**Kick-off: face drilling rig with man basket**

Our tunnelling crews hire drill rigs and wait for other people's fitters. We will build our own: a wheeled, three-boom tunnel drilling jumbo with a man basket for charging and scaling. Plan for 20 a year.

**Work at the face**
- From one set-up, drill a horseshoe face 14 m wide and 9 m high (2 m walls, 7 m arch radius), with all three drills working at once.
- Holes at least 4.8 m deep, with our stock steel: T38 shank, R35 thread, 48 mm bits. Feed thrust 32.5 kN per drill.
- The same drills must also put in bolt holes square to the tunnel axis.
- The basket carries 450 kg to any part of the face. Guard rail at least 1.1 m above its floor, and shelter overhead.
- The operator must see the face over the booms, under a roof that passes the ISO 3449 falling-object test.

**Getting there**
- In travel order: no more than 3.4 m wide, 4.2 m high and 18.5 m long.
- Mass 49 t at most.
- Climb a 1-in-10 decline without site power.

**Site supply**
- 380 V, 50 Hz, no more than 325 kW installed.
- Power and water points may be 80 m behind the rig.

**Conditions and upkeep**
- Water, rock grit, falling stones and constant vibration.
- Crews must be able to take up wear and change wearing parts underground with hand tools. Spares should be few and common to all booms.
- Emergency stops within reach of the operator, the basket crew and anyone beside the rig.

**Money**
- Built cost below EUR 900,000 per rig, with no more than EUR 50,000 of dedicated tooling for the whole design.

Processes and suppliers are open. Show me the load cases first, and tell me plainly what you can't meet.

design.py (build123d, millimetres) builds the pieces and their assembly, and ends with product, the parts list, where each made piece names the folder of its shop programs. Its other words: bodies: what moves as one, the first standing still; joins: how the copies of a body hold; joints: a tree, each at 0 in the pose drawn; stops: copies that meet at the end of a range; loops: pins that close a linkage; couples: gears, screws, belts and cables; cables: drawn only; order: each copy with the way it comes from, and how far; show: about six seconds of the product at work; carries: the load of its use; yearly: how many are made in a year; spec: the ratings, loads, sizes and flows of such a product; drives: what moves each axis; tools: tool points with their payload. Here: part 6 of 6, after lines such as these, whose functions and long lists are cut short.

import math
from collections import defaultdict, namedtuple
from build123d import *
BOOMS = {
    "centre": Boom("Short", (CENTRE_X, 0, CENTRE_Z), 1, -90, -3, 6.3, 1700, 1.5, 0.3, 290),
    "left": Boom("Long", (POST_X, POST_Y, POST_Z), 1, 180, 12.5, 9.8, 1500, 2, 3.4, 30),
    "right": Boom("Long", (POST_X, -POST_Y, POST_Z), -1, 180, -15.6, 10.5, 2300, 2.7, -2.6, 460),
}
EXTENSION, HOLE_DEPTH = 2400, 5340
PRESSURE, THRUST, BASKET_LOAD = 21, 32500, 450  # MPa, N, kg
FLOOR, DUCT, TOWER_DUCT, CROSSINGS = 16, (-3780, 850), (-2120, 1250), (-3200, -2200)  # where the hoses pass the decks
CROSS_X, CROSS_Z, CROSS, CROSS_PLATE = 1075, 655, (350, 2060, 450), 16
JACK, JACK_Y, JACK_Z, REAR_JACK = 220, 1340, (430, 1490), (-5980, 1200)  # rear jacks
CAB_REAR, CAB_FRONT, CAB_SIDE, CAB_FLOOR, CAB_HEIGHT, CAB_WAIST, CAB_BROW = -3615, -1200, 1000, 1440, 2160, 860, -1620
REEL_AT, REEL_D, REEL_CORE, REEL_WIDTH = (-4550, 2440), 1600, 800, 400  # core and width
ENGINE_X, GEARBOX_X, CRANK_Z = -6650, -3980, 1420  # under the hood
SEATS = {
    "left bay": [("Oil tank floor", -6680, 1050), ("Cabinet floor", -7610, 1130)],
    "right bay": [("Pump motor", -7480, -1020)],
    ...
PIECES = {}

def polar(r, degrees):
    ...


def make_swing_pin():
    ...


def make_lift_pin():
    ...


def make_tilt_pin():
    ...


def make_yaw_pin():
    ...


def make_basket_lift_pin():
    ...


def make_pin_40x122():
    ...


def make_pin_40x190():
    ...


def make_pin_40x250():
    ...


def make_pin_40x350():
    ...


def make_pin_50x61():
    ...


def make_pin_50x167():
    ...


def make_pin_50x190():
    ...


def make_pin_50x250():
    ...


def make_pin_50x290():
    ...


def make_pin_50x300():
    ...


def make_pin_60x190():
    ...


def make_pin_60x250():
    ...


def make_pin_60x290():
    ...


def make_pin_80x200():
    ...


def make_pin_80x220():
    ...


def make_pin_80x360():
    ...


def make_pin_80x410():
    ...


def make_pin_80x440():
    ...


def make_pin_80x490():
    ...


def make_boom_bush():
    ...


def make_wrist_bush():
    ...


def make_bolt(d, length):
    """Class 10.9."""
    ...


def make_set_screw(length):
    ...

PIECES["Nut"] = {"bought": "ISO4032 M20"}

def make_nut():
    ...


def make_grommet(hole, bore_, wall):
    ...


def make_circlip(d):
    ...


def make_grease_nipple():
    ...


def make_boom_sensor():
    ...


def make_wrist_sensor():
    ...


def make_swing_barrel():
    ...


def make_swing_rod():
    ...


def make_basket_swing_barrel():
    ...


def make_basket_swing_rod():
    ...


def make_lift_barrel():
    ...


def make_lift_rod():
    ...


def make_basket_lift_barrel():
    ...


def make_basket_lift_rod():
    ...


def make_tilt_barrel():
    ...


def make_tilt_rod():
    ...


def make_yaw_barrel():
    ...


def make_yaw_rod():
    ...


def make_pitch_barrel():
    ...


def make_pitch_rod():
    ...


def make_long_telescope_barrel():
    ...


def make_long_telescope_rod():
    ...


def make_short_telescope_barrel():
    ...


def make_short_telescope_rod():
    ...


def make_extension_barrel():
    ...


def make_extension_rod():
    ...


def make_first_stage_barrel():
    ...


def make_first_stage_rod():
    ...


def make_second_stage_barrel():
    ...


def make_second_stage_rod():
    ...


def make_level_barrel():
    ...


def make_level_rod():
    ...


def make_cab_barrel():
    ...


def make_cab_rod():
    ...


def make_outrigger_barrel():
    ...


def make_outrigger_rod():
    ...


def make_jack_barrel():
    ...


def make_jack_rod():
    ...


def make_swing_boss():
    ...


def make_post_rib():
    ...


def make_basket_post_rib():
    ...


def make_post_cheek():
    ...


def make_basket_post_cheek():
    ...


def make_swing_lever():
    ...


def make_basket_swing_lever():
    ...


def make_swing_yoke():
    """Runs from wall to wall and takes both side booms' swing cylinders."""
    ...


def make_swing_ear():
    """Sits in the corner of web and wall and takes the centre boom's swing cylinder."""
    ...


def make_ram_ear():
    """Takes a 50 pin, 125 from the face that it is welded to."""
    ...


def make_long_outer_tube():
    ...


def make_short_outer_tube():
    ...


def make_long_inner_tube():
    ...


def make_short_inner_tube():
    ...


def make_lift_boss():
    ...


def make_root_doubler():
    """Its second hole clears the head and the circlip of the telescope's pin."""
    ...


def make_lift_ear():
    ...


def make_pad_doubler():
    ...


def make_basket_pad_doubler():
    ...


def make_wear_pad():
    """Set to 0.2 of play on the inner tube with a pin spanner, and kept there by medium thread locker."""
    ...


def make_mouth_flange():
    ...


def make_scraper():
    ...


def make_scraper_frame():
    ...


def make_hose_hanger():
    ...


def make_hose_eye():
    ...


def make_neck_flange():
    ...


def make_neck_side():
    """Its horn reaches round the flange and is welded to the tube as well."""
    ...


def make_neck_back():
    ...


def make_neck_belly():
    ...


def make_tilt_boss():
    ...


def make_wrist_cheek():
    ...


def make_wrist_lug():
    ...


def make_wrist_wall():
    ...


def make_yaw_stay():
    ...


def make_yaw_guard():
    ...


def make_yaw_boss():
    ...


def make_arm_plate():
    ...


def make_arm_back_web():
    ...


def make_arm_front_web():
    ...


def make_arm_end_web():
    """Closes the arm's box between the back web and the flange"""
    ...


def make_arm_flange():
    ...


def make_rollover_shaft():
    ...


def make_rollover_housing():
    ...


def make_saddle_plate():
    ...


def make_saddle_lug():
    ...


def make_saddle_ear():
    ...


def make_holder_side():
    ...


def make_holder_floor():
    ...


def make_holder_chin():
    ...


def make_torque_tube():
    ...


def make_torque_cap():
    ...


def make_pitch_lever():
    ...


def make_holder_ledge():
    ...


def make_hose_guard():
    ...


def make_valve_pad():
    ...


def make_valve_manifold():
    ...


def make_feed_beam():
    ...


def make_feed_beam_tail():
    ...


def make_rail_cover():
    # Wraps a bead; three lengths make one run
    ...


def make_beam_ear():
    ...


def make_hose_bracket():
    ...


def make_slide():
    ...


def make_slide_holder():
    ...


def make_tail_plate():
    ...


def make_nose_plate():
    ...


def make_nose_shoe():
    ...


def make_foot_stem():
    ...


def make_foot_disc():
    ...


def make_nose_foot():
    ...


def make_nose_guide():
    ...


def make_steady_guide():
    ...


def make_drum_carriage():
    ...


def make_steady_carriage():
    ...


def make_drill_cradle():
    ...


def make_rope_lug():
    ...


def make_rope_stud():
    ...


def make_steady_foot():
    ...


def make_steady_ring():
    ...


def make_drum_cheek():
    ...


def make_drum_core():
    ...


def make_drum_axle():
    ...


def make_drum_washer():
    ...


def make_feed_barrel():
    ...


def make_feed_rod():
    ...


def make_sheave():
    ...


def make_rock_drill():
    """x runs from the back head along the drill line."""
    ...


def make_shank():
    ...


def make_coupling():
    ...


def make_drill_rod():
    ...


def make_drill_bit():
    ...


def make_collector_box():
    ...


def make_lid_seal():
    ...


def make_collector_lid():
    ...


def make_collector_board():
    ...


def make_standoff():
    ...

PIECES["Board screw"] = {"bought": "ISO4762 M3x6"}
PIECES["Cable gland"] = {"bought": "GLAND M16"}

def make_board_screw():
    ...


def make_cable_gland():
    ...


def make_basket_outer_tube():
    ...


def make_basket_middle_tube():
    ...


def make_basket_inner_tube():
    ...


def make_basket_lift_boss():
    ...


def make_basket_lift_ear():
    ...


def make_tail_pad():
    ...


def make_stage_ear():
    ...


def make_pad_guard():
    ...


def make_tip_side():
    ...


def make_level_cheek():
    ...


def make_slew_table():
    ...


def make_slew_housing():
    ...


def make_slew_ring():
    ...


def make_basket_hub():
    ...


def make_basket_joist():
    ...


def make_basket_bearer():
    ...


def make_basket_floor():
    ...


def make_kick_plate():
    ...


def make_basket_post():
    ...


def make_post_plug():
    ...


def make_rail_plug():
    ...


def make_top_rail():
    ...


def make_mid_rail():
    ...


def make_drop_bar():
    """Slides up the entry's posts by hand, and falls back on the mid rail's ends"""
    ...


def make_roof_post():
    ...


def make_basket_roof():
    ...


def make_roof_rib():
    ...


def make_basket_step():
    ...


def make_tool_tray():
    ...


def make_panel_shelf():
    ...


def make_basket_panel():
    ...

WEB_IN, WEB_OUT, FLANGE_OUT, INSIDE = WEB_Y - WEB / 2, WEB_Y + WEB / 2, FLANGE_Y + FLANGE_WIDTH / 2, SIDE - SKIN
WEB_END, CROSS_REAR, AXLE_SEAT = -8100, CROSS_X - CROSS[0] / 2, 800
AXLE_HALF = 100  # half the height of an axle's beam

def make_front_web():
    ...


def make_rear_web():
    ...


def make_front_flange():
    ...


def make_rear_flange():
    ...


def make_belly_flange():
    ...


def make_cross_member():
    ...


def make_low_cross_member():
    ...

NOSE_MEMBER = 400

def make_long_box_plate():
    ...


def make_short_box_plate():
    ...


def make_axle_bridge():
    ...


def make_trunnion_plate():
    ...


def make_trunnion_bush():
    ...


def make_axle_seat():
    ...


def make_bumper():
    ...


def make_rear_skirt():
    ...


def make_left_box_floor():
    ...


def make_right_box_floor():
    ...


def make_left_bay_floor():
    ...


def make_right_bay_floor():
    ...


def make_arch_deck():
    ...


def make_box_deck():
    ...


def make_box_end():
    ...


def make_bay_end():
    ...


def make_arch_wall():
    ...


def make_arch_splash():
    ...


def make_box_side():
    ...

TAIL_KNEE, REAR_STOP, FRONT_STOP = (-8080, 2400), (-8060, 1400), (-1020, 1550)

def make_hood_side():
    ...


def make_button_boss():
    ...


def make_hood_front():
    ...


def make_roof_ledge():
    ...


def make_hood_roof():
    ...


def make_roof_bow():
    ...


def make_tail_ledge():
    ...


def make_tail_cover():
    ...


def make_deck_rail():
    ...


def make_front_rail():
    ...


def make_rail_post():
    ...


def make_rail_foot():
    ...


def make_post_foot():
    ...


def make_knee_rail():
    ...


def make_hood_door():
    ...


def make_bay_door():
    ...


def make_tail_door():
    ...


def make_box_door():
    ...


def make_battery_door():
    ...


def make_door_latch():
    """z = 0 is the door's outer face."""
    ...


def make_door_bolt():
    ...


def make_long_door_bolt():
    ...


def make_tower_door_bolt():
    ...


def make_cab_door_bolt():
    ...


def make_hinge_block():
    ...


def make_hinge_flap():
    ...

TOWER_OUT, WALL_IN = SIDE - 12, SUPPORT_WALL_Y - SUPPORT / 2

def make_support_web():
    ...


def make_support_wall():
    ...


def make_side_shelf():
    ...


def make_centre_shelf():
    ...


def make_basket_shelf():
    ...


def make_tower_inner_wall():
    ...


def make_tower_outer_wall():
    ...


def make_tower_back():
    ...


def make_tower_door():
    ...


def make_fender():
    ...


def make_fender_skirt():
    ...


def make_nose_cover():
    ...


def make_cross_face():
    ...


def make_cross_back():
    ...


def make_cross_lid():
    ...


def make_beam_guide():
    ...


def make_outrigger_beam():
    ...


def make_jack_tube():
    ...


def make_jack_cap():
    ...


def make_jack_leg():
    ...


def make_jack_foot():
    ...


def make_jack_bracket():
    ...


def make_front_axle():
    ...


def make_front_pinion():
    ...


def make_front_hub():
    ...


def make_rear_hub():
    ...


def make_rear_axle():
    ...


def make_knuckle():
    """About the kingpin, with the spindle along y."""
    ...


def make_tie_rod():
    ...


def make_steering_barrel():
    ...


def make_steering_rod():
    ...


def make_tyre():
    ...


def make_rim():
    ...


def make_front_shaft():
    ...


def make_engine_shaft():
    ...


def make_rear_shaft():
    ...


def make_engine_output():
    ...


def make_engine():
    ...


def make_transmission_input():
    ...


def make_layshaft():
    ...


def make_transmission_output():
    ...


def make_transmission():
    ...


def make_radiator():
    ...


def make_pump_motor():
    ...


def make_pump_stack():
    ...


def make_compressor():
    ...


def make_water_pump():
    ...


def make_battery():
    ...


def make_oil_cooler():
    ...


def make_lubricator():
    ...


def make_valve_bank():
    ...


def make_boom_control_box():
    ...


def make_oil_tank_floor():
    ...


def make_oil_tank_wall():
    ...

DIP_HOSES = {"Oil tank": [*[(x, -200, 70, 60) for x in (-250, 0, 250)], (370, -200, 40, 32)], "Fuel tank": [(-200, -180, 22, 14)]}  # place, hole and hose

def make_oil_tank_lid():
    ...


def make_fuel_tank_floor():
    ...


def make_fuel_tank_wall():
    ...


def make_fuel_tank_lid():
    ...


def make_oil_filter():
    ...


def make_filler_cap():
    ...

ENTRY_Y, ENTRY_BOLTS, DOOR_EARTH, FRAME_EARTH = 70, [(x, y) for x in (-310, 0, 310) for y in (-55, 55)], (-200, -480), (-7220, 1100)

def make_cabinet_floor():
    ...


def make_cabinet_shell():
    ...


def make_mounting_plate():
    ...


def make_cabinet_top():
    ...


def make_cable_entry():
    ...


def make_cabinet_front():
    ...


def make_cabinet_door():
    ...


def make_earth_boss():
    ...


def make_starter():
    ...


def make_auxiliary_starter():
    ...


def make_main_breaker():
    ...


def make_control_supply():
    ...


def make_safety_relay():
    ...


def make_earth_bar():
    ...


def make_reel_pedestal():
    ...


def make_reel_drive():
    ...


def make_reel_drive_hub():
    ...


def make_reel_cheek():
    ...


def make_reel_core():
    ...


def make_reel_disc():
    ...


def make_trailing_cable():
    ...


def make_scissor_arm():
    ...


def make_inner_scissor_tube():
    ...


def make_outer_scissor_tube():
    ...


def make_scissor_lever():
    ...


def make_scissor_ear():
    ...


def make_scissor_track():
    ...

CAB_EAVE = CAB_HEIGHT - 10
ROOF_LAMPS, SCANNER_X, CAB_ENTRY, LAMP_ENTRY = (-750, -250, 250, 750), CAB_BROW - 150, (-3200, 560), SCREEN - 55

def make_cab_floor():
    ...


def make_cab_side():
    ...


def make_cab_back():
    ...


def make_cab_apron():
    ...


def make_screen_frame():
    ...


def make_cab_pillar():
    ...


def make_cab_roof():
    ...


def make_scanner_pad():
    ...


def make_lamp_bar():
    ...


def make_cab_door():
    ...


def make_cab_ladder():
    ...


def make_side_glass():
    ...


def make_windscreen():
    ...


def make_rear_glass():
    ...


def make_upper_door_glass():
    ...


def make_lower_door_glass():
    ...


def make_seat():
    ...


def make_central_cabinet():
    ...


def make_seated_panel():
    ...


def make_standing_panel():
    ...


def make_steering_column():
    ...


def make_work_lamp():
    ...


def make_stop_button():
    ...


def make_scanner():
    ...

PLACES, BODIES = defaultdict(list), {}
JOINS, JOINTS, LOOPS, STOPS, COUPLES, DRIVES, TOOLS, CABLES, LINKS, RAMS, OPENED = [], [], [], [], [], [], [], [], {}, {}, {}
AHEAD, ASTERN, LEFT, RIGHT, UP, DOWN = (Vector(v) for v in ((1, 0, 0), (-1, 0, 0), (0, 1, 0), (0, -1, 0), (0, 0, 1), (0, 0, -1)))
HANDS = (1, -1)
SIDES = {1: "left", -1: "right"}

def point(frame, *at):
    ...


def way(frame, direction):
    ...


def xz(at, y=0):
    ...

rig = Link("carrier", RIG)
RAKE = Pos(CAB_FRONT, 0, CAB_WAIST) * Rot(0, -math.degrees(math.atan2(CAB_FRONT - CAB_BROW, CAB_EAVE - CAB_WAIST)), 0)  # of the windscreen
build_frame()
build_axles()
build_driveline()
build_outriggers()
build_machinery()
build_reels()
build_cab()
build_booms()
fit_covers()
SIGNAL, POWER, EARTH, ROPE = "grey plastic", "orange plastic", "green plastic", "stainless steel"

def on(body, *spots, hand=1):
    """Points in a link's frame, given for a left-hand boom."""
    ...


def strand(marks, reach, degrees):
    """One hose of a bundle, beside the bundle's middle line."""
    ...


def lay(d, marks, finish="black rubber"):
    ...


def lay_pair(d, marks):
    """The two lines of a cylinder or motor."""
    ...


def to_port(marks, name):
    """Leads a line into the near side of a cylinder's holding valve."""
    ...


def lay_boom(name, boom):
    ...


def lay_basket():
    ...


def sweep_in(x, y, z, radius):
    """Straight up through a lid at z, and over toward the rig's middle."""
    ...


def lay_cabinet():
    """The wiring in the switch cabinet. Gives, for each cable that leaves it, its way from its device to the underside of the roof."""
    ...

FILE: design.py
def lay_carrier():
    def at(*spots, hand=1):
        return on("carrier", *spots, hand=hand)

    def cabinet(k, *onward):
        return ways[k] + at(*onward)

    def crossing(k, u=0, v=0):
        return [(CROSSINGS[k] + u, y, z + v) for y, z in ((-570, 770), (-430, 770), (0, 790 + abs(v)), (430, 770), (570, 770))]

    def port(u):
        """On the carrier's valve bank."""
        return [(GEARBOX_X + u, y, z) for y, z in ((445, 945), (435, 1050))]

    def dip(k):
        """Up out of the oil tank."""
        (_, x, y), (u, v, *_) = SEATS["left bay"][0], DIP_HOSES["Oil tank"][k]
        return [(x + u, y + v, 1000), *sweep_in(x + u, y + v, 2165, 180)[:5]]

    duct = [(-4130, 760, 1950), (-3830, 830, 1830), (*DUCT, 1680), (*DUCT, 1330), (-3650, 900, 1200), (-3200, 1180, 1210), (-2420, 1230, 1150),
        (-2185, 1245, 1175), (*TOWER_DUCT, 1320)]
    lanes = {s: [strand(at(*duct, hand=s), 52, 60 * k) for k in range(6)] for s in HANDS}
    left, right, ways = lanes[1], lanes[-1], lay_cabinet()

    # mains
    lay(55, cabinet(0, (-6000, 740, 2440), (-5100, 860, 2440), (-4780, 1080, 2440), (-4580, 1000, 2440), (REEL_AT[0], 822, REEL_AT[1])))
    lay(32, cabinet(1, (-6100, 720, 2400), (-5750, 980, 2350), (-5550, 1020, 2340)), POWER)
    lay(32, cabinet(2, (-6900, 0, 2400), (-6400, -700, 2400), (-5850, -980, 2360), (-5550, -1020, 2340)), POWER)
    lay(32, cabinet(3, (-7350, -600, 2360), (-7340, -1020, 1950), (-7340, -1020, 1590)), POWER)
    lay(18, cabinet(4, (-5600, 660, 2150)) + left[0][:-2] + at((-2000, 1060, 1000), (-1850, 1050, 940)), POWER)  # water pump
    lay(18, cabinet(5, (-5750, 0, 2300), (-5300, -670, 2150)) + right[0][:-2] + at((-1900, -1160, 1080), (-1830, -1140, 915)), POWER)  # compressor
    lay(14, cabinet(10, (-7200, 480, 2200), (-7210, 690, 1500), (FRAME_EARTH[0], 680, 1150), (FRAME_EARTH[0], WEB_OUT + 35, FRAME_EARTH[1])), EARTH)

    # 24 V
    lay(14, cabinet(8, (-6500, 0, 2380), (-6350, -520, 2300), (-6300, -560, 1800), (-6280, -400, 1540), (-6270, -210, 1500)))  # charges the batteries
    lay(14, cabinet(9, (-6200, 500, 1900), (-5400, 420, 1480), (-4500, 410, 1450), (-4300, 400, 1150), (GEARBOX_X - 220, 390, 995)), SIGNAL)  # carrier's bank
    for x, y in ((-3710, -1150), (-3290, -947)):  # battery to starter
        lay(14, at((x, y, 786), (x - 20, y + 30, 1000)) + strand(at(*duct[3::-1], hand=-1), 9, x)
            + at((-5200, -620, 1800), (-5900, -400, 1600), (-6250, -210, 1500)))
    lay(14, at((-3290, -1150, 786), (-3500, -1050, 860), (-3710, -947, 786)))
    for s in HANDS:
        lay(14, cabinet(6 + (s < 0), (-5750, 300 * s, 2220), (-5300, 660 * s, 2080)) + lanes[s][1]
            + at((-2050, 1300, 1800), (-1850, 1200, 2200), (-1705, 1150, 2250), hand=s), SIGNAL)
        lay(14, at((-1560, 1150, 2415), (-1560, 1150, 2495), hand=s), SIGNAL)
        lay(14, at((-1600, 1100, 2085), (-1600, 1100, 1915), hand=s), SIGNAL)  # control boxes to their banks
        lay(14, at((-1415, 1220, 2560), (-1330, 1290, 2400), (-1400, 1330, 1700), (-1480, 1290, 1570), (-1500, 1210, 1560), hand=s), SIGNAL)
        lay(8, at((-1415, 1200, 2150), (-1290, 1330, 1900), (-1155, 1270, 1620), (-1050, 1340, 1560), xz(FRONT_STOP, TOWER_OUT), hand=s), SIGNAL)
        lay(8, cabinet(11 + (s < 0))[:-1] + at((-7800, 750, 2330), (-8050, 900, 1600), xz(REAR_STOP, 1300), xz(REAR_STOP, TOWER_OUT), hand=s), SIGNAL)

    # the booms' oil
    for s in HANDS:
        suction = dip(1 + (s > 0))
        lay(60, at(*suction, (suction[0][0] + 60, 660, 2345), (suction[0][0] + 250, 500 + 50 * s, 2290), (-5820, 420 + 140 * s, 2000), (-5500, 560 * s, 1850), (-5150, 680 * s, 1760),
            (-4780, 740 * s, 1900), (-4690, 895 * s, 2000)))
        lay(40, at((-4690, 1145, 2000), (-4560, 1290, 2000), (-4220, 1150, 2020), hand=s) + lanes[s][2][1:]
            + at((-2100, 1230, 1650), (-1935, 1140, 1850), hand=s))  # side boom's pressure
        lay(34, at((-1935, 1180, 1820), (-2010, 1190, 1700), (-1935, 1180, 1580), hand=s))  # the banks share a return
    lay(60, at(*dip(0), (-6925, 670, 2345), (-6900, 350, 2330), (-6800, -500, 2290), (-6650, -760, 1500), (-6620, -895, 1180)))
    lay(40, at((-6620, -1020, 1380), (-6480, -900, 1750), (-6100, -700, 1900), (-5000, -680, 1900)) + right[3]
        + at((-2080, -1200, 1480), (-1935, -1110, 1550)))  # centre boom's pressure
    lay(28, at((-4320, 1020, 2000), (-4150, 950, 1980)) + left[3][1:] + at((-2080, 1200, 1480), (-1935, 1110, 1550)))  # basket's pressure
    lay(40, at((-1935, 1180, 1520), (-2060, 1270, 1450)) + left[4][:-3:-1] + at((-2400, 850, 1080), (-2440, 700, 826)))  # return to the cooler
    lay(40, at((-1935, -1180, 1520), (-2060, -1270, 1450)) + right[4][:-3:-1]
        + at((-2160, -900, 1000), *crossing(1), (-2200, 680, 900), (-2300, 700, 1040), (-2430, 700, 970), (-2440, 700, 826)))
    for x, lane in ((-6680, left[4]), (-6930, left[5])):  # cooler to the filters
        lay(40, at((-2960, 700, 826), (-3050, 740, 1120)) + lane[4::-1] + at((-5000, 680, 1900), (-5900, 680, 2160), (-6250, 1000, 2240),
            (x + 170, 1030, 2235), (x + 46, 1124, 2230)))

    # the carrier's oil
    lay(32, at(*dip(3), (-6250, 670, 2320), (-6130, 620, 2190), (-6000, 480, 1900), (-5600, 340, 1480), (-4300, 335, 1450), (-4040, 338, 1420), (-4020, 338, 1260)))
    lay(20, at((-4100, 335, 1100), (-4170, 340, 1060), (-4180, 348, 945)))
    lay(20, at(*port(-160), (-4260, 420, 1250), (-4450, 420, 1480), (-5600, 460, 1520), (-6100, 620, 2150), (-6500, 660, 2220), (-6560, 950, 2220),
        (-6660, 1108, 2280)))  # return
    lay_pair(14, at((-4235, 400, 900), (-4400, 340, 890), (-4900, 330, 880)) + on("steering barrel", (20, 110, 180), (0, 120, 47)))
    lay_pair(14, to_port(at(*port(200), (-3740, 370, 1120), (-3700, 260, 1140), (-3630, 170, 1150), (-3520, 130, 1090), (-3300, 100, 860),
        (-2600, 150, 890), (-1700, 160, 800)), "cab lift"))
    lay(12, at((-4235, 440, 850), (-4500, 420, 860)) + on("rear axle", (100, 420, 175), (0, 420, AXLE_HALF)))  # brakes
    lay(12, at((-3725, 400, 850), (-3690, 300, 800), (-3670, 130, 700), (-3590, 100, 680), (-2600, 100, 680), (-1190, 100, 680), (-500, 300, 690),
        (-130, 330, 690)))
    for s in HANDS:
        lay_pair(16, at(*port(20 * s), (GEARBOX_X + 20 * s, 415, 1260), (GEARBOX_X, 400, 1560), (GEARBOX_X, 520 * s, 1680), (-4150, 690 * s, 1850),
            (-4450, 760 * s, 2200), (REEL_AT[0], 770 * s, REEL_AT[1] - 70)))
        cap = (REAR_JACK[0], REAR_JACK[1] * s + 80)
        lay_pair(14, at(*port(20 * s - 100), (-4200, 420, 1200), (-4400, 380, 1500), (-4900, 300 * s, 1560), (-5850, 480 * s, 1580),
            (cap[0], 644 * s, 1590), (cap[0], cap[1] - 15 * s, 1570), (*cap, 1496), (*cap, 1430)))
        front = at(*port(100 + 20 * s), (-3800, 410, 1170), (-3700, 260, 1180), (-3630, 160, 1180), (-3520, 130, 1130), (-3300, 150 * s, 900),
            (-2600, 200 * s, 890), (-1500, 200 * s, 1120), *[(x, 160 * s, 1180) for x in (-1190, -900, 250, NOSE_MEMBER)], (720, 140 * s, 980),
            (800, 120 * s, 850), (CROSS_REAR, 120 * s, 800))
        lay_pair(14, front + at((CROSS_X - 30, 170 * s, 760), (CROSS_X, 175 * s, CROSS_Z + 48)))
        lay_pair(14, strand(front, 30, 90) + at((CROSS_X - 40, 95 * s, 810), (CROSS_X, 90 * s, 880), (CROSS_X, 300 * s, 930), (CROSS_X, 1000 * s, 950))
                 + on(f"{SIDES[s]} outrigger", (1050, 0, 600), (1200, 40 * s, 950), (JACK_Y, 80, 930), (JACK_Y, 80, 840), (JACK_Y, 80, 775)))
        lamps, stud = strand(front, 28, 270) + at((1150, 300 * s, 820)), CROSS_X + CROSS[0] / 2 - 12
        lay(8, lamps + at((1212, 420, 800), (1210, 500, 740), (1218, 533, CROSS_Z + 71), (stud, 535, CROSS_Z + 70), hand=s), SIGNAL)  # head lamps
        lay(8, lamps[-1:] + at((1195, 480, 825), (1195, 640, 825), (1205, 765, 802), (stud, 780, CROSS_Z + 140), hand=s), SIGNAL)

    # diesel: fuel, and the radiator's two hoses
    lay(14, at(*[(-3700, 850, z) for z in (600, 1060, 1110, 1150)], *duct[3::-1], (-5200, 620, 1800), (-6300, 400, 1750), (-6650, 250, 1700)))
    lay(50, at((-7440, -440, 2150), (-7200, -420, 2140), (-7070, -260, 2000), (-7060, -140, 1970)))
    lay(50, at((-7440, -450, 1430), (-7200, -440, 1430), (-7080, -330, 1430), (-7070, -210, 1430)))

    # water runs from the reel through pump and oil cooler, and air from the compressor through the lubricator, to each drill boom's bank
    coil = [(*polar(REEL_CORE / 2 + 48 + 66 * (k // 48), 45 * k), 320 * abs(k % 96 / 48 - 1) - 160) for k in range(228)]
    lay(64, on("hose reel", *coil))  # 100 m of DN50; its inner end and that of the trailing cable are not drawn
    lay(45, at((REEL_AT[0], -822, REEL_AT[1]), (-4400, -950, 2400), (-4150, -800, 2150)) + right[5][1:5]
        + at((-3300, -720, 1000), *crossing(0), (-3150, 700, 1000), (-1800, 850, 1150), (-1470, 1050, 926)))
    lay(45, at((-1210, 1050, 926), (-1250, 1010, 1080), (-1400, 880, 1130), (-1650, 760, 950), (-2050, 740, 670), (-2320, 730, 660)))
    lay(24, at((-2020, -920, 986), (-2200, -980, 1020), (-2290, -1150, 1010)))
    water = {1: [(-2320, 720, 730), (-2200, 800, 800), (-2160, 1150, 1100)], -1: [(-2320, 660, 710), (-2255, 650, 735), *crossing(1, -38, -20)[::-1], (-2160, -1000, 1100)]}
    air = {1: [(-2330, -1150, 1056), (-2300, -1050, 1140), (-2170, -700, 900), *crossing(1, 42), (-2130, 1000, 1100)], -1: [(-2330, -1150, 1056), (-2250, -1200, 1190)]}
    for s, z in ((1, 1850), (-1, 1850), (-1, 1550)):
        for d, source, u in ((34, water, 0), (20, air, 30)):
            x, y = TOWER_DUCT[0] + u, TOWER_DUCT[1] + (z - 1700) / 8
            lay(d, at(*source[s]) + at((x, y, 1320), (x + 60, 1340, z - 120), (-1850 + 3 * u, 1330, z), (-1800 + 3 * u, 1210, z), hand=s))

    # cab
    hub_ = on("cab", (-3325, 560, 200), (-3230, 560, 150))  # CAN and 24 V, with a loop for the cab's lift
    lay(14, hub_ + on("cab", *[(*CAB_ENTRY, z) for z in (70, 20, -10, -60)], (-3130, 640, -150))
        + at((-2700, 750, 1360), (-1700, 620, 1360), (-1500, 760, 1360), (-1750, 880, 1360), (-2080, 900, 1375), (-2150, 1050, 1380), (-2120, 1130, 1700),
             (-1850, 1120, 2180), (-1705, 1110, 2200)), SIGNAL)
    for unit, x, y in SEATS["cab"][2:]:
        lay(9, hub_ + on("cab", (-3100, 520, 60), (-2900, 480, 35), (x - 330, 380, 35), (x - 200, y, 50), (x - 45, y, 80)), SIGNAL)
    eave = on("cab", (-3440, 700, 632), (-3480, 840, 1000), (-3450, 840, 2000), (-3000, 700, 2110), (SCANNER_X - 100, 50, 2090))
    lay(9, eave + on("cab", (SCANNER_X - 5, 0, 2115), (SCANNER_X, 0, CAB_HEIGHT)), SIGNAL)
    entry = [("cab", point(LINKS["cab"].frame * RAKE, x, 0, LAMP_ENTRY)) for x in (-80, -30, 10, 25)]
    lay(8, strand(eave, 9, 0) + entry, SIGNAL)
    for y in ROOF_LAMPS:
        lay(6, entry[-1:] + on("cab", *[(CAB_BROW + u, v, CAB_EAVE - 50) for u, v in ((58, math.copysign(40, y)), (50, y - math.copysign(25, y)), (84, y))]), SIGNAL)


for name_, boom_ in BOOMS.items():
    lay_boom(name_, boom_)
lay_basket()
lay_carrier()


def copies(piece, shape):
    return [place * shape for place in PLACES[piece]]


if __name__ == "__main__":
    assembly = Compound(children=[
        *copies("Front web", make_front_web()),  # Front web
        *copies("Rear web", make_rear_web()),  # Rear web
        *copies("Cross member", make_cross_member()),  # Cross member
        *copies("Low cross member", make_low_cross_member()),  # Low cross member
        *copies("Axle bridge", make_axle_bridge()),  # Axle bridge
        *copies("Long box plate", make_long_box_plate()),  # Long box plate
        *copies("Short box plate", make_short_box_plate()),  # Short box plate
        *copies("Scissor ear", make_scissor_ear()),  # Scissor ear
        *copies("Scissor track", make_scissor_track()),  # Scissor track
        *copies("Ram ear", make_ram_ear()),  # Ram ear
        *copies("Front flange", make_front_flange()),  # Front flange
        *copies("Rear flange", make_rear_flange()),  # Rear flange
        *copies("Reel pedestal", make_reel_pedestal()),  # Reel pedestal
        *copies("Belly flange", make_belly_flange()),  # Belly flange
        *copies("Axle seat", make_axle_seat()),  # Axle seat
        *copies("Jack bracket", make_jack_bracket()),  # Jack bracket
        *copies("Jack tube", make_jack_tube()),  # Jack tube
        *copies("Jack cap", make_jack_cap()),  # Jack cap
        *copies("Left box floor", make_left_box_floor()),  # Left box floor
        *copies("Box end", make_box_end()),  # Box end
        *copies("Box deck", make_box_deck()),  # Box deck
        *copies("Box side", make_box_side()),  # Box side
        *copies("Left bay floor", make_left_bay_floor()),  # Left bay floor
        *copies("Rear skirt", make_rear_skirt()),  # Rear skirt
        *copies("Bay end", make_bay_end()),  # Bay end
        *copies("Arch wall", make_arch_wall()),  # Arch wall
        *copies("Arch splash", make_arch_splash()),  # Arch splash
        *copies("Arch deck", make_arch_deck()),  # Arch deck
        *copies("Hood side", make_hood_side()),  # Hood side
        *copies("Roof ledge", make_roof_ledge()),  # Roof ledge
        *copies("Button boss", make_button_boss()),  # Button boss
        *copies("Right box floor", make_right_box_floor()),  # Right box floor
        *copies("Right bay floor", make_right_bay_floor()),  # Right bay floor
        *copies("Earth boss", make_earth_boss()),  # Earth boss
        *copies("Bumper", make_bumper()),  # Bumper
        *copies("Tail ledge", make_tail_ledge()),  # Tail ledge
        *copies("Hood front", make_hood_front()),  # Hood front
        *copies("Support web", make_support_web()),  # Support web
        *copies("Support wall", make_support_wall()),  # Support wall
        *copies("Swing ear", make_swing_ear()),  # Swing ear
        *copies("Swing yoke", make_swing_yoke()),  # Swing yoke
        *copies("Centre shelf", make_centre_shelf()),  # Centre shelf
        *copies("Side shelf", make_side_shelf()),  # Side shelf
        *copies("Basket shelf", make_basket_shelf()),  # Basket shelf
        *copies("Cross lid", make_cross_lid()),  # Cross lid
        *copies("Beam guide", make_beam_guide()),  # Beam guide
        *copies("Cross face", make_cross_face()),  # Cross face
        *copies("Cross back", make_cross_back()),  # Cross back
        *copies("Tower inner wall", make_tower_inner_wall()),  # Tower inner wall
        *copies("Tower back", make_tower_back()),  # Tower back
        *copies("Tower outer wall", make_tower_outer_wall()),  # Tower outer wall
        *copies("Fender", make_fender()),  # Fender
        *copies("Fender skirt", make_fender_skirt()),  # Fender skirt
        *copies("Nose cover", make_nose_cover()),  # Nose cover
        *copies("Front axle", make_front_axle()),  # Front axle
        *copies("Front pinion", make_front_pinion()),  # Front pinion
        *copies("Front hub", make_front_hub()),  # Front hub
        *copies("Bolt M24x60", make_bolt(24, 60)),  # Bolt M24x60
        *copies("Rear axle", make_rear_axle()),  # Rear axle
        *copies("Knuckle", make_knuckle()),  # Knuckle
        *copies("Rear hub", make_rear_hub()),  # Rear hub
        *copies("Tie rod", make_tie_rod()),  # Tie rod
        *copies("Steering barrel", make_steering_barrel()),  # Steering barrel
        *copies("Steering rod", make_steering_rod()),  # Steering rod
        *copies("Trunnion plate", make_trunnion_plate()),  # Trunnion plate
        *copies("Trunnion bush", make_trunnion_bush()),  # Trunnion bush
        *copies("Bolt M24x80", make_bolt(24, 80)),  # Bolt M24x80
        *copies("Transmission input", make_transmission_input()),  # Transmission input
        *copies("Layshaft", make_layshaft()),  # Layshaft
        *copies("Transmission output", make_transmission_output()),  # Transmission output
        *copies("Engine output", make_engine_output()),  # Engine output
        *copies("Rear shaft", make_rear_shaft()),  # Rear shaft
        *copies("Valve bank", make_valve_bank()),  # Valve bank
        *copies("Bolt M12x25", make_bolt(12, 25)),  # Bolt M12x25
        *copies("Transmission", make_transmission()),  # Transmission
        *copies("Bolt M20x55", make_bolt(20, 55)),  # Bolt M20x55
        *copies("Radiator", make_radiator()),  # Radiator
        *copies("Engine", make_engine()),  # Engine
        *copies("Engine shaft", make_engine_shaft()),  # Engine shaft
        *copies("Front shaft", make_front_shaft()),  # Front shaft
        *copies("Bolt M12x30", make_bolt(12, 30)),  # Bolt M12x30
        *copies("Jack foot", make_jack_foot()),  # Jack foot
        *copies("Jack leg", make_jack_leg()),  # Jack leg
        *copies("Jack barrel", make_jack_barrel()),  # Jack barrel
        *copies("Jack rod", make_jack_rod()),  # Jack rod
        *copies("Pin 80x200", make_pin_80x200()),  # Pin 80x200
        *copies("Circlip 80", make_circlip(80)),  # Circlip 80
        *copies("Pin 80x220", make_pin_80x220()),  # Pin 80x220
        *copies("Outrigger beam", make_outrigger_beam()),  # Outrigger beam
        *copies("Outrigger barrel", make_outrigger_barrel()),  # Outrigger barrel
        *copies("Outrigger rod", make_outrigger_rod()),  # Outrigger rod
        *copies("Pin 40x250", make_pin_40x250()),  # Pin 40x250
        *copies("Circlip 40", make_circlip(40)),  # Circlip 40
        *copies("Pin 40x350", make_pin_40x350()),  # Pin 40x350
        *copies("Oil tank floor", make_oil_tank_floor()),  # Oil tank floor
        *copies("Oil tank wall", make_oil_tank_wall()),  # Oil tank wall
        *copies("Oil tank lid", make_oil_tank_lid()),  # Oil tank lid
        *copies("Grommet 70x60x12", make_grommet(70, 60, 12)),  # Grommet 70x60x12
        *copies("Grommet 40x32x12", make_grommet(40, 32, 12)),  # Grommet 40x32x12
        *copies("Oil filter", make_oil_filter()),  # Oil filter
        *copies("Filler cap", make_filler_cap()),  # Filler cap
        *copies("Cabinet floor", make_cabinet_floor()),  # Cabinet floor
        *copies("Cabinet shell", make_cabinet_shell()),  # Cabinet shell
        *copies("Mounting plate", make_mounting_plate()),  # Mounting plate
        *copies("Cabinet front", make_cabinet_front()),  # Cabinet front
        *copies("Cabinet top", make_cabinet_top()),  # Cabinet top
        *copies("Cable entry", make_cable_entry()),  # Cable entry
        *copies("Bolt M6x16", make_bolt(6, 16)),  # Bolt M6x16
        *copies("Earth bar", make_earth_bar()),  # Earth bar
        *copies("Bolt M6x12", make_bolt(6, 12)),  # Bolt M6x12
        *copies("Starter", make_starter()),  # Starter
        *copies("Main breaker", make_main_breaker()),  # Main breaker
        *copies("Auxiliary starter", make_auxiliary_starter()),  # Auxiliary starter
        *copies("Safety relay", make_safety_relay()),  # Safety relay
        *copies("Control supply", make_control_supply()),  # Control supply
        *copies("Cabinet door", make_cabinet_door()),  # Cabinet door
        *copies("Hinge block", make_hinge_block()),  # Hinge block
        *copies("Hinge flap", make_hinge_flap()),  # Hinge flap
        *copies("Door bolt", make_door_bolt()),  # Door bolt
        *copies("Door latch", make_door_latch()),  # Door latch
        *copies("Pump motor", make_pump_motor()),  # Pump motor
        *copies("Pump stack", make_pump_stack()),  # Pump stack
        *copies("Bolt M16x45", make_bolt(16, 45)),  # Bolt M16x45
        *copies("Bolt M16x50", make_bolt(16, 50)),  # Bolt M16x50
        *copies("Oil cooler", make_oil_cooler()),  # Oil cooler
        *copies("Water pump", make_water_pump()),  # Water pump
        *copies("Fuel tank floor", make_fuel_tank_floor()),  # Fuel tank floor
        *copies("Fuel tank wall", make_fuel_tank_wall()),  # Fuel tank wall
        *copies("Fuel tank lid", make_fuel_tank_lid()),  # Fuel tank lid
        *copies("Grommet 22x14x12", make_grommet(22, 14, 12)),  # Grommet 22x14x12
        *copies("Boom control box", make_boom_control_box()),  # Boom control box
        *copies("Lubricator", make_lubricator()),  # Lubricator
        *copies("Compressor", make_compressor()),  # Compressor
        *copies("Battery", make_battery()),  # Battery
        *copies("Reel core", make_reel_core()),  # Reel core
        *copies("Reel disc", make_reel_disc()),  # Reel disc
        *copies("Reel cheek", make_reel_cheek()),  # Reel cheek
        *copies("Reel drive", make_reel_drive()),  # Reel drive
        *copies("Reel drive hub", make_reel_drive_hub()),  # Reel drive hub
        *copies("Bolt M16x40", make_bolt(16, 40)),  # Bolt M16x40
        *copies("Trailing cable", make_trailing_cable()),  # Trailing cable
        *copies("Inner scissor tube", make_inner_scissor_tube()),  # Inner scissor tube
        *copies("Outer scissor tube", make_outer_scissor_tube()),  # Outer scissor tube
        *copies("Scissor lever", make_scissor_lever()),  # Scissor lever
        *copies("Scissor arm", make_scissor_arm()),  # Scissor arm
        *copies("Pin 50x61", make_pin_50x61()),  # Pin 50x61
        *copies("Circlip 50", make_circlip(50)),  # Circlip 50
        *copies("Cab barrel", make_cab_barrel()),  # Cab barrel
        *copies("Cab rod", make_cab_rod()),  # Cab rod
        *copies("Pin 50x167", make_pin_50x167()),  # Pin 50x167
        *copies("Cab floor", make_cab_floor()),  # Cab floor
        *copies("Cab ladder", make_cab_ladder()),  # Cab ladder
        *copies("Cab pillar", make_cab_pillar()),  # Cab pillar
        *copies("Cab side", make_cab_side()),  # Cab side
        *copies("Cab back", make_cab_back()),  # Cab back
        *copies("Cab apron", make_cab_apron()),  # Cab apron
        *copies("Screen frame", make_screen_frame()),  # Screen frame
        *copies("Cab roof", make_cab_roof()),  # Cab roof
        *copies("Scanner pad", make_scanner_pad()),  # Scanner pad
        *copies("Lamp bar", make_lamp_bar()),  # Lamp bar
        *copies("Grommet 14x8x6", make_grommet(14, 8, 6)),  # Grommet 14x8x6
        *copies("Steering column", make_steering_column()),  # Steering column
        *copies("Standing panel", make_standing_panel()),  # Standing panel
        *copies("Seated panel", make_seated_panel()),  # Seated panel
        *copies("Central cabinet", make_central_cabinet()),  # Central cabinet
        *copies("Seat", make_seat()),  # Seat
        *copies("Cab door", make_cab_door()),  # Cab door
        *copies("Cab door bolt", make_cab_door_bolt()),  # Cab door bolt
        *copies("Upper door glass", make_upper_door_glass()),  # Upper door glass
        *copies("Lower door glass", make_lower_door_glass()),  # Lower door glass
        *copies("Side glass", make_side_glass()),  # Side glass
        *copies("Rear glass", make_rear_glass()),  # Rear glass
        *copies("Windscreen", make_windscreen()),  # Windscreen
        *copies("Work lamp", make_work_lamp()),  # Work lamp
        *copies("Scanner", make_scanner()),  # Scanner
        *copies("Swing barrel", make_swing_barrel()),  # Swing barrel
        *copies("Swing rod", make_swing_rod()),  # Swing rod
        *copies("Pin 60x250", make_pin_60x250()),  # Pin 60x250
        *copies("Circlip 60", make_circlip(60)),  # Circlip 60
        *copies("Basket swing barrel", make_basket_swing_barrel()),  # Basket swing barrel
        *copies("Basket swing rod", make_basket_swing_rod()),  # Basket swing rod
        *copies("Swing boss", make_swing_boss()),  # Swing boss
        *copies("Swing lever", make_swing_lever()),  # Swing lever
        *copies("Post rib", make_post_rib()),  # Post rib
        *copies("Post cheek", make_post_cheek()),  # Post cheek
        *copies("Boom bush", make_boom_bush()),  # Boom bush
        *copies("Swing pin", make_swing_pin()),  # Swing pin
        *copies("Set screw M16x60", make_set_screw(60)),  # Set screw M16x60
        *copies("Grease nipple", make_grease_nipple()),  # Grease nipple
        *copies("Boom sensor", make_boom_sensor()),  # Boom sensor
        *copies("Bolt M10x50", make_bolt(10, 50)),  # Bolt M10x50
        *copies("Basket swing lever", make_basket_swing_lever()),  # Basket swing lever
        *copies("Basket post rib", make_basket_post_rib()),  # Basket post rib
        *copies("Basket post cheek", make_basket_post_cheek()),  # Basket post cheek
        *copies("Basket outer tube", make_basket_outer_tube()),  # Basket outer tube
        *copies("Basket lift boss", make_basket_lift_boss()),  # Basket lift boss
        *copies("Root doubler", make_root_doubler()),  # Root doubler
        *copies("Basket lift ear", make_basket_lift_ear()),  # Basket lift ear
        *copies("Valve pad", make_valve_pad()),  # Valve pad
        *copies("Pad doubler", make_pad_doubler()),  # Pad doubler
        *copies("Basket pad doubler", make_basket_pad_doubler()),  # Basket pad doubler
        *copies("Pad guard", make_pad_guard()),  # Pad guard
        *copies("Hose hanger", make_hose_hanger()),  # Hose hanger
        *copies("Basket middle tube", make_basket_middle_tube()),  # Basket middle tube
        *copies("Stage ear", make_stage_ear()),  # Stage ear
        *copies("Valve manifold", make_valve_manifold()),  # Valve manifold
        *copies("Collector box", make_collector_box()),  # Collector box
        *copies("Standoff", make_standoff()),  # Standoff
        *copies("Collector board", make_collector_board()),  # Collector board
        *copies("Board screw", make_board_screw()),  # Board screw
        *copies("Cable gland", make_cable_gland()),  # Cable gland
        *copies("Lid seal", make_lid_seal()),  # Lid seal
        *copies("Collector lid", make_collector_lid()),  # Collector lid
        *copies("Bolt M6x65", make_bolt(6, 65)),  # Bolt M6x65
        *copies("Basket inner tube", make_basket_inner_tube()),  # Basket inner tube
        *copies("Neck flange", make_neck_flange()),  # Neck flange
        *copies("Tip side", make_tip_side()),  # Tip side
        *copies("Tilt boss", make_tilt_boss()),  # Tilt boss
        *copies("Tail pad", make_tail_pad()),  # Tail pad
        *copies("Second stage barrel", make_second_stage_barrel()),  # Second stage barrel
        *copies("Second stage rod", make_second_stage_rod()),  # Second stage rod
        *copies("Pin 50x250", make_pin_50x250()),  # Pin 50x250
        *copies("Pin 50x300", make_pin_50x300()),  # Pin 50x300
        *copies("Wear pad", make_wear_pad()),  # Wear pad
        *copies("First stage barrel", make_first_stage_barrel()),  # First stage barrel
        *copies("First stage rod", make_first_stage_rod()),  # First stage rod
        *copies("Slew table", make_slew_table()),  # Slew table
        *copies("Level cheek", make_level_cheek()),  # Level cheek
        *copies("Wrist bush", make_wrist_bush()),  # Wrist bush
        *copies("Slew housing", make_slew_housing()),  # Slew housing
        *copies("Slew ring", make_slew_ring()),  # Slew ring
        *copies("Level barrel", make_level_barrel()),  # Level barrel
        *copies("Level rod", make_level_rod()),  # Level rod
        *copies("Pin 50x190", make_pin_50x190()),  # Pin 50x190
        *copies("Tilt pin", make_tilt_pin()),  # Tilt pin
        *copies("Set screw M16x40", make_set_screw(40)),  # Set screw M16x40
        *copies("Wrist sensor", make_wrist_sensor()),  # Wrist sensor
        *copies("Pin 50x290", make_pin_50x290()),  # Pin 50x290
        *copies("Basket hub", make_basket_hub()),  # Basket hub
        *copies("Basket joist", make_basket_joist()),  # Basket joist
        *copies("Basket bearer", make_basket_bearer()),  # Basket bearer
        *copies("Basket floor", make_basket_floor()),  # Basket floor
        *copies("Roof post", make_roof_post()),  # Roof post
        *copies("Kick plate", make_kick_plate()),  # Kick plate
        *copies("Basket post", make_basket_post()),  # Basket post
        *copies("Basket step", make_basket_step()),  # Basket step
        *copies("Mid rail", make_mid_rail()),  # Mid rail
        *copies("Drop bar", make_drop_bar()),  # Drop bar
        *copies("Top rail", make_top_rail()),  # Top rail
        *copies("Tool tray", make_tool_tray()),  # Tool tray
        *copies("Panel shelf", make_panel_shelf()),  # Panel shelf
        *copies("Roof rib", make_roof_rib()),  # Roof rib
        *copies("Basket roof", make_basket_roof()),  # Basket roof
        *copies("Post plug", make_post_plug()),  # Post plug
        *copies("Rail plug", make_rail_plug()),  # Rail plug
        *copies("Basket panel", make_basket_panel()),  # Basket panel
        *copies("Basket lift pin", make_basket_lift_pin()),  # Basket lift pin
        *copies("Basket lift barrel", make_basket_lift_barrel()),  # Basket lift barrel
        *copies("Basket lift rod", make_basket_lift_rod()),  # Basket lift rod
        *copies("Pin 80x490", make_pin_80x490()),  # Pin 80x490
        *copies("Pin 80x360", make_pin_80x360()),  # Pin 80x360
        *copies("Pin 80x410", make_pin_80x410()),  # Pin 80x410
        *copies("Short outer tube", make_short_outer_tube()),  # Short outer tube
        *copies("Lift boss", make_lift_boss()),  # Lift boss
        *copies("Lift ear", make_lift_ear()),  # Lift ear
        *copies("Mouth flange", make_mouth_flange()),  # Mouth flange
        *copies("Scraper", make_scraper()),  # Scraper
        *copies("Scraper frame", make_scraper_frame()),  # Scraper frame
        *copies("Bolt M12x35", make_bolt(12, 35)),  # Bolt M12x35
        *copies("Short inner tube", make_short_inner_tube()),  # Short inner tube
        *copies("Neck back", make_neck_back()),  # Neck back
        *copies("Neck belly", make_neck_belly()),  # Neck belly
        *copies("Neck side", make_neck_side()),  # Neck side
        *copies("Short telescope barrel", make_short_telescope_barrel()),  # Short telescope barrel
        *copies("Short telescope rod", make_short_telescope_rod()),  # Short telescope rod
        *copies("Wrist wall", make_wrist_wall()),  # Wrist wall
        *copies("Wrist lug", make_wrist_lug()),  # Wrist lug
        *copies("Wrist cheek", make_wrist_cheek()),  # Wrist cheek
        *copies("Yaw stay", make_yaw_stay()),  # Yaw stay
        *copies("Yaw guard", make_yaw_guard()),  # Yaw guard
        *copies("Hose eye", make_hose_eye()),  # Hose eye
        *copies("Tilt barrel", make_tilt_barrel()),  # Tilt barrel
        *copies("Tilt rod", make_tilt_rod()),  # Tilt rod
        *copies("Pin 60x190", make_pin_60x190()),  # Pin 60x190
        *copies("Pin 60x290", make_pin_60x290()),  # Pin 60x290
        *copies("Yaw boss", make_yaw_boss()),  # Yaw boss
        *copies("Arm plate", make_arm_plate()),  # Arm plate
        *copies("Arm back web", make_arm_back_web()),  # Arm back web
        *copies("Arm front web", make_arm_front_web()),  # Arm front web
        *copies("Arm end web", make_arm_end_web()),  # Arm end web
        *copies("Arm flange", make_arm_flange()),  # Arm flange
        *copies("Yaw pin", make_yaw_pin()),  # Yaw pin
        *copies("Yaw barrel", make_yaw_barrel()),  # Yaw barrel
        *copies("Yaw rod", make_yaw_rod()),  # Yaw rod
        *copies("Rollover shaft", make_rollover_shaft()),  # Rollover shaft
        *copies("Rollover housing", make_rollover_housing()),  # Rollover housing
        *copies("Bolt M24x65", make_bolt(24, 65)),  # Bolt M24x65
        *copies("Bolt M24x70", make_bolt(24, 70)),  # Bolt M24x70
        *copies("Saddle plate", make_saddle_plate()),  # Saddle plate
        *copies("Saddle lug", make_saddle_lug()),  # Saddle lug
        *copies("Saddle ear", make_saddle_ear()),  # Saddle ear
        *copies("Holder side", make_holder_side()),  # Holder side
        *copies("Holder floor", make_holder_floor()),  # Holder floor
        *copies("Holder chin", make_holder_chin()),  # Holder chin
        *copies("Torque tube", make_torque_tube()),  # Torque tube
        *copies("Pitch lever", make_pitch_lever()),  # Pitch lever
        *copies("Torque cap", make_torque_cap()),  # Torque cap
        *copies("Holder ledge", make_holder_ledge()),  # Holder ledge
        *copies("Hose guard", make_hose_guard()),  # Hose guard
        *copies("Pitch barrel", make_pitch_barrel()),  # Pitch barrel
        *copies("Pitch rod", make_pitch_rod()),  # Pitch rod
        *copies("Feed beam", make_feed_beam()),  # Feed beam
        *copies("Feed beam tail", make_feed_beam_tail()),  # Feed beam tail
        *copies("Beam ear", make_beam_ear()),  # Beam ear
        *copies("Hose bracket", make_hose_bracket()),  # Hose bracket
        *copies("Rail cover", make_rail_cover()),  # Rail cover
        *copies("Feed rod", make_feed_rod()),  # Feed rod
        *copies("Feed barrel", make_feed_barrel()),  # Feed barrel
        *copies("Sheave", make_sheave()),  # Sheave
        *copies("Tail plate", make_tail_plate()),  # Tail plate
        *copies("Rope stud", make_rope_stud()),  # Rope stud
        *copies("Nut", make_nut()),  # Nut
        *copies("Bolt M12x55", make_bolt(12, 55)),  # Bolt M12x55
        *copies("Nose plate", make_nose_plate()),  # Nose plate
        *copies("Foot stem", make_foot_stem()),  # Foot stem

        *copies("Foot disc", make_foot_disc()),  # Foot disc
        *copies("Nose shoe", make_nose_shoe()),  # Nose shoe
        *copies("Nose guide", make_nose_guide()),  # Nose guide
        *copies("Bolt M12x50", make_bolt(12, 50)),  # Bolt M12x50
        *copies("Nose foot", make_nose_foot()),  # Nose foot
        *copies("Drill cradle", make_drill_cradle()),  # Drill cradle
        *copies("Rope lug", make_rope_lug()),  # Rope lug
        *copies("Drum carriage", make_drum_carriage()),  # Drum carriage
        *copies("Slide", make_slide()),  # Slide
        *copies("Slide holder", make_slide_holder()),  # Slide holder
        *copies("Bolt M12x100", make_bolt(12, 100)),  # Bolt M12x100
        *copies("Steady carriage", make_steady_carriage()),  # Steady carriage
        *copies("Steady foot", make_steady_foot()),  # Steady foot
        *copies("Steady ring", make_steady_ring()),  # Steady ring
        *copies("Steady guide", make_steady_guide()),  # Steady guide
        *copies("Drum washer", make_drum_washer()),  # Drum washer
        *copies("Drum core", make_drum_core()),  # Drum core
        *copies("Drum cheek", make_drum_cheek()),  # Drum cheek
        *copies("Drum axle", make_drum_axle()),  # Drum axle
        *copies("Bolt M20x200", make_bolt(20, 200)),  # Bolt M20x200
        *copies("Rock drill", make_rock_drill()),  # Rock drill
        *copies("Shank", make_shank()),  # Shank
        *copies("Drill rod", make_drill_rod()),  # Drill rod
        *copies("Coupling", make_coupling()),  # Coupling
        *copies("Drill bit", make_drill_bit()),  # Drill bit
        *copies("Extension barrel", make_extension_barrel()),  # Extension barrel
        *copies("Extension rod", make_extension_rod()),  # Extension rod
        *copies("Pin 40x190", make_pin_40x190()),  # Pin 40x190
        *copies("Pin 40x122", make_pin_40x122()),  # Pin 40x122
        *copies("Lift pin", make_lift_pin()),  # Lift pin
        *copies("Lift barrel", make_lift_barrel()),  # Lift barrel
        *copies("Lift rod", make_lift_rod()),  # Lift rod
        *copies("Pin 80x440", make_pin_80x440()),  # Pin 80x440
        *copies("Long outer tube", make_long_outer_tube()),  # Long outer tube
        *copies("Long inner tube", make_long_inner_tube()),  # Long inner tube
        *copies("Long telescope barrel", make_long_telescope_barrel()),  # Long telescope barrel
        *copies("Long telescope rod", make_long_telescope_rod()),  # Long telescope rod
        *copies("Hood roof", make_hood_roof()),  # Hood roof
        *copies("Roof bow", make_roof_bow()),  # Roof bow
        *copies("Tail cover", make_tail_cover()),  # Tail cover
        *copies("Rail foot", make_rail_foot()),  # Rail foot
        *copies("Post foot", make_post_foot()),  # Post foot
        *copies("Rail post", make_rail_post()),  # Rail post
        *copies("Deck rail", make_deck_rail()),  # Deck rail
        *copies("Knee rail", make_knee_rail()),  # Knee rail
        *copies("Front rail", make_front_rail()),  # Front rail
        *copies("Bolt M12x20", make_bolt(12, 20)),  # Bolt M12x20
        *copies("Hood door", make_hood_door()),  # Hood door
        *copies("Long door bolt", make_long_door_bolt()),  # Long door bolt
        *copies("Bay door", make_bay_door()),  # Bay door
        *copies("Tail door", make_tail_door()),  # Tail door
        *copies("Box door", make_box_door()),  # Box door
        *copies("Battery door", make_battery_door()),  # Battery door
        *copies("Tower door", make_tower_door()),  # Tower door
        *copies("Tower door bolt", make_tower_door_bolt()),  # Tower door bolt
        *copies("Stop button", make_stop_button()),  # Stop button
        *copies("Rim", make_rim()),  # Rim
        *copies("Tyre", make_tyre()),  # Tyre
        *copies("Bolt M20x40", make_bolt(20, 40)),  # Bolt M20x40
    ])

product = {
    "name": "Three-boom tunnel drilling jumbo",
    "yearly": 20,

    "pieces": PIECES,
    "bodies": BODIES,
    "joins": JOINS,
    "joints": JOINTS,
    "loops": LOOPS,
    "stops": STOPS,
    "couples": COUPLES,
    "drives": DRIVES,
    "tools": TOOLS,
    # 380 V 50 Hz, 560 A: trailing cable, reel lead-through, 55 mm cable to the main breaker (630 A, earth-fault trip).
    #   Two fused 40 A starters: 18 mm cables to the water pump (36 A) and the compressor (30 A).
    #   The earth bar takes the supply's earth core and bonds cabinet, door and frame; the motors are earthed by a core of their cables.
    # 24 V, 80 A: the fused control supply, which also charges two 12 V batteries in series; these start the diesel, which turns its own fan.
    #   14 mm cables (24 V 30 A, CAN, stop loop) run to the carrier's valve bank and to each tower's two control boxes (15 A each), and on to the cab's cabinet (10 A).
    #   Each control box drives the solenoids of its valve bank (1.5 A each) and reads its pressure sensors over a 14 mm cable.
    #   The cab's cabinet feeds both panels, the steering column, the scanner and the roof lamps (7 A); the carrier's bank switches the head lamps (7 A).
    # 24 V, 3 A and CAN: a 9 mm cable from each control box to terminal J1 of its collector board, which makes 5 V, 0.1 A for itself.
    #   J2: swing and lift sensors; J4: tilt and feed swing sensors (all 4 to 20 mA); J3: the manifold's node with the pitch sensor.
    #   The node also reads the rollover's and the feed cylinder's own sensors, whose leads lie along their hoses and are not drawn
    #   On the basket boom J4 reads the level sensor, and the panel hangs on J3; both cables lie in the 70 mm sleeve.
    # Oil, 21 MPa: a pump set to each drill boom's valve bank, a through-drive pump to the basket's; two hoses to every cylinder and motor.
    #   The gearbox's pump feeds the carrier's bank: steering, brakes, jacks, outriggers, cab lift and reels. Holding valves and spring brakes need no wire.
    # Stop buttons (four on the carrier over 8 mm cables, one on each panel) lie in series on the safety relay, which drops all starters and the valve supply.
    "cables": CABLES,
    "order": rig.steps,
    "show": [
        {"move": {"left swing": 6, "left feed swing": -6, "left lift": 12, "left tilt": -12, "left telescope": 500, "right lift": -8, "right tilt": 8, "right rollover": 40,
                  "right pitch": 5, "centre extension": 700, "basket lift": 8, "basket level": 8, "basket first stage": 500, "basket slew": 15, "cab lift": 12}, "seconds": 2.5},
        {"move": {f"{name} {axis}": to for name in BOOMS for axis, to in (("drill feed", HOLE_DEPTH / 2), ("rotation", 720))}, "seconds": 2.5, "steady": True},
        {"move": {f"{name} drill feed": 0 for name in BOOMS}, "seconds": 1},
    ],
    "carries": [{"on": ["Basket floor-1"], "newtons": round(BASKET_LOAD * 9.81)}],
    "spec": {"grams": 49_000_000, "volts": 380, "watts": 325_000,
             "loads": [{"on": f"Nose foot-{k}", "newtons": THRUST, "way": list(way(LINKS[f"{name} feed"].frame, ASTERN))} for k, name in enumerate(BOOMS, 1)]},
}
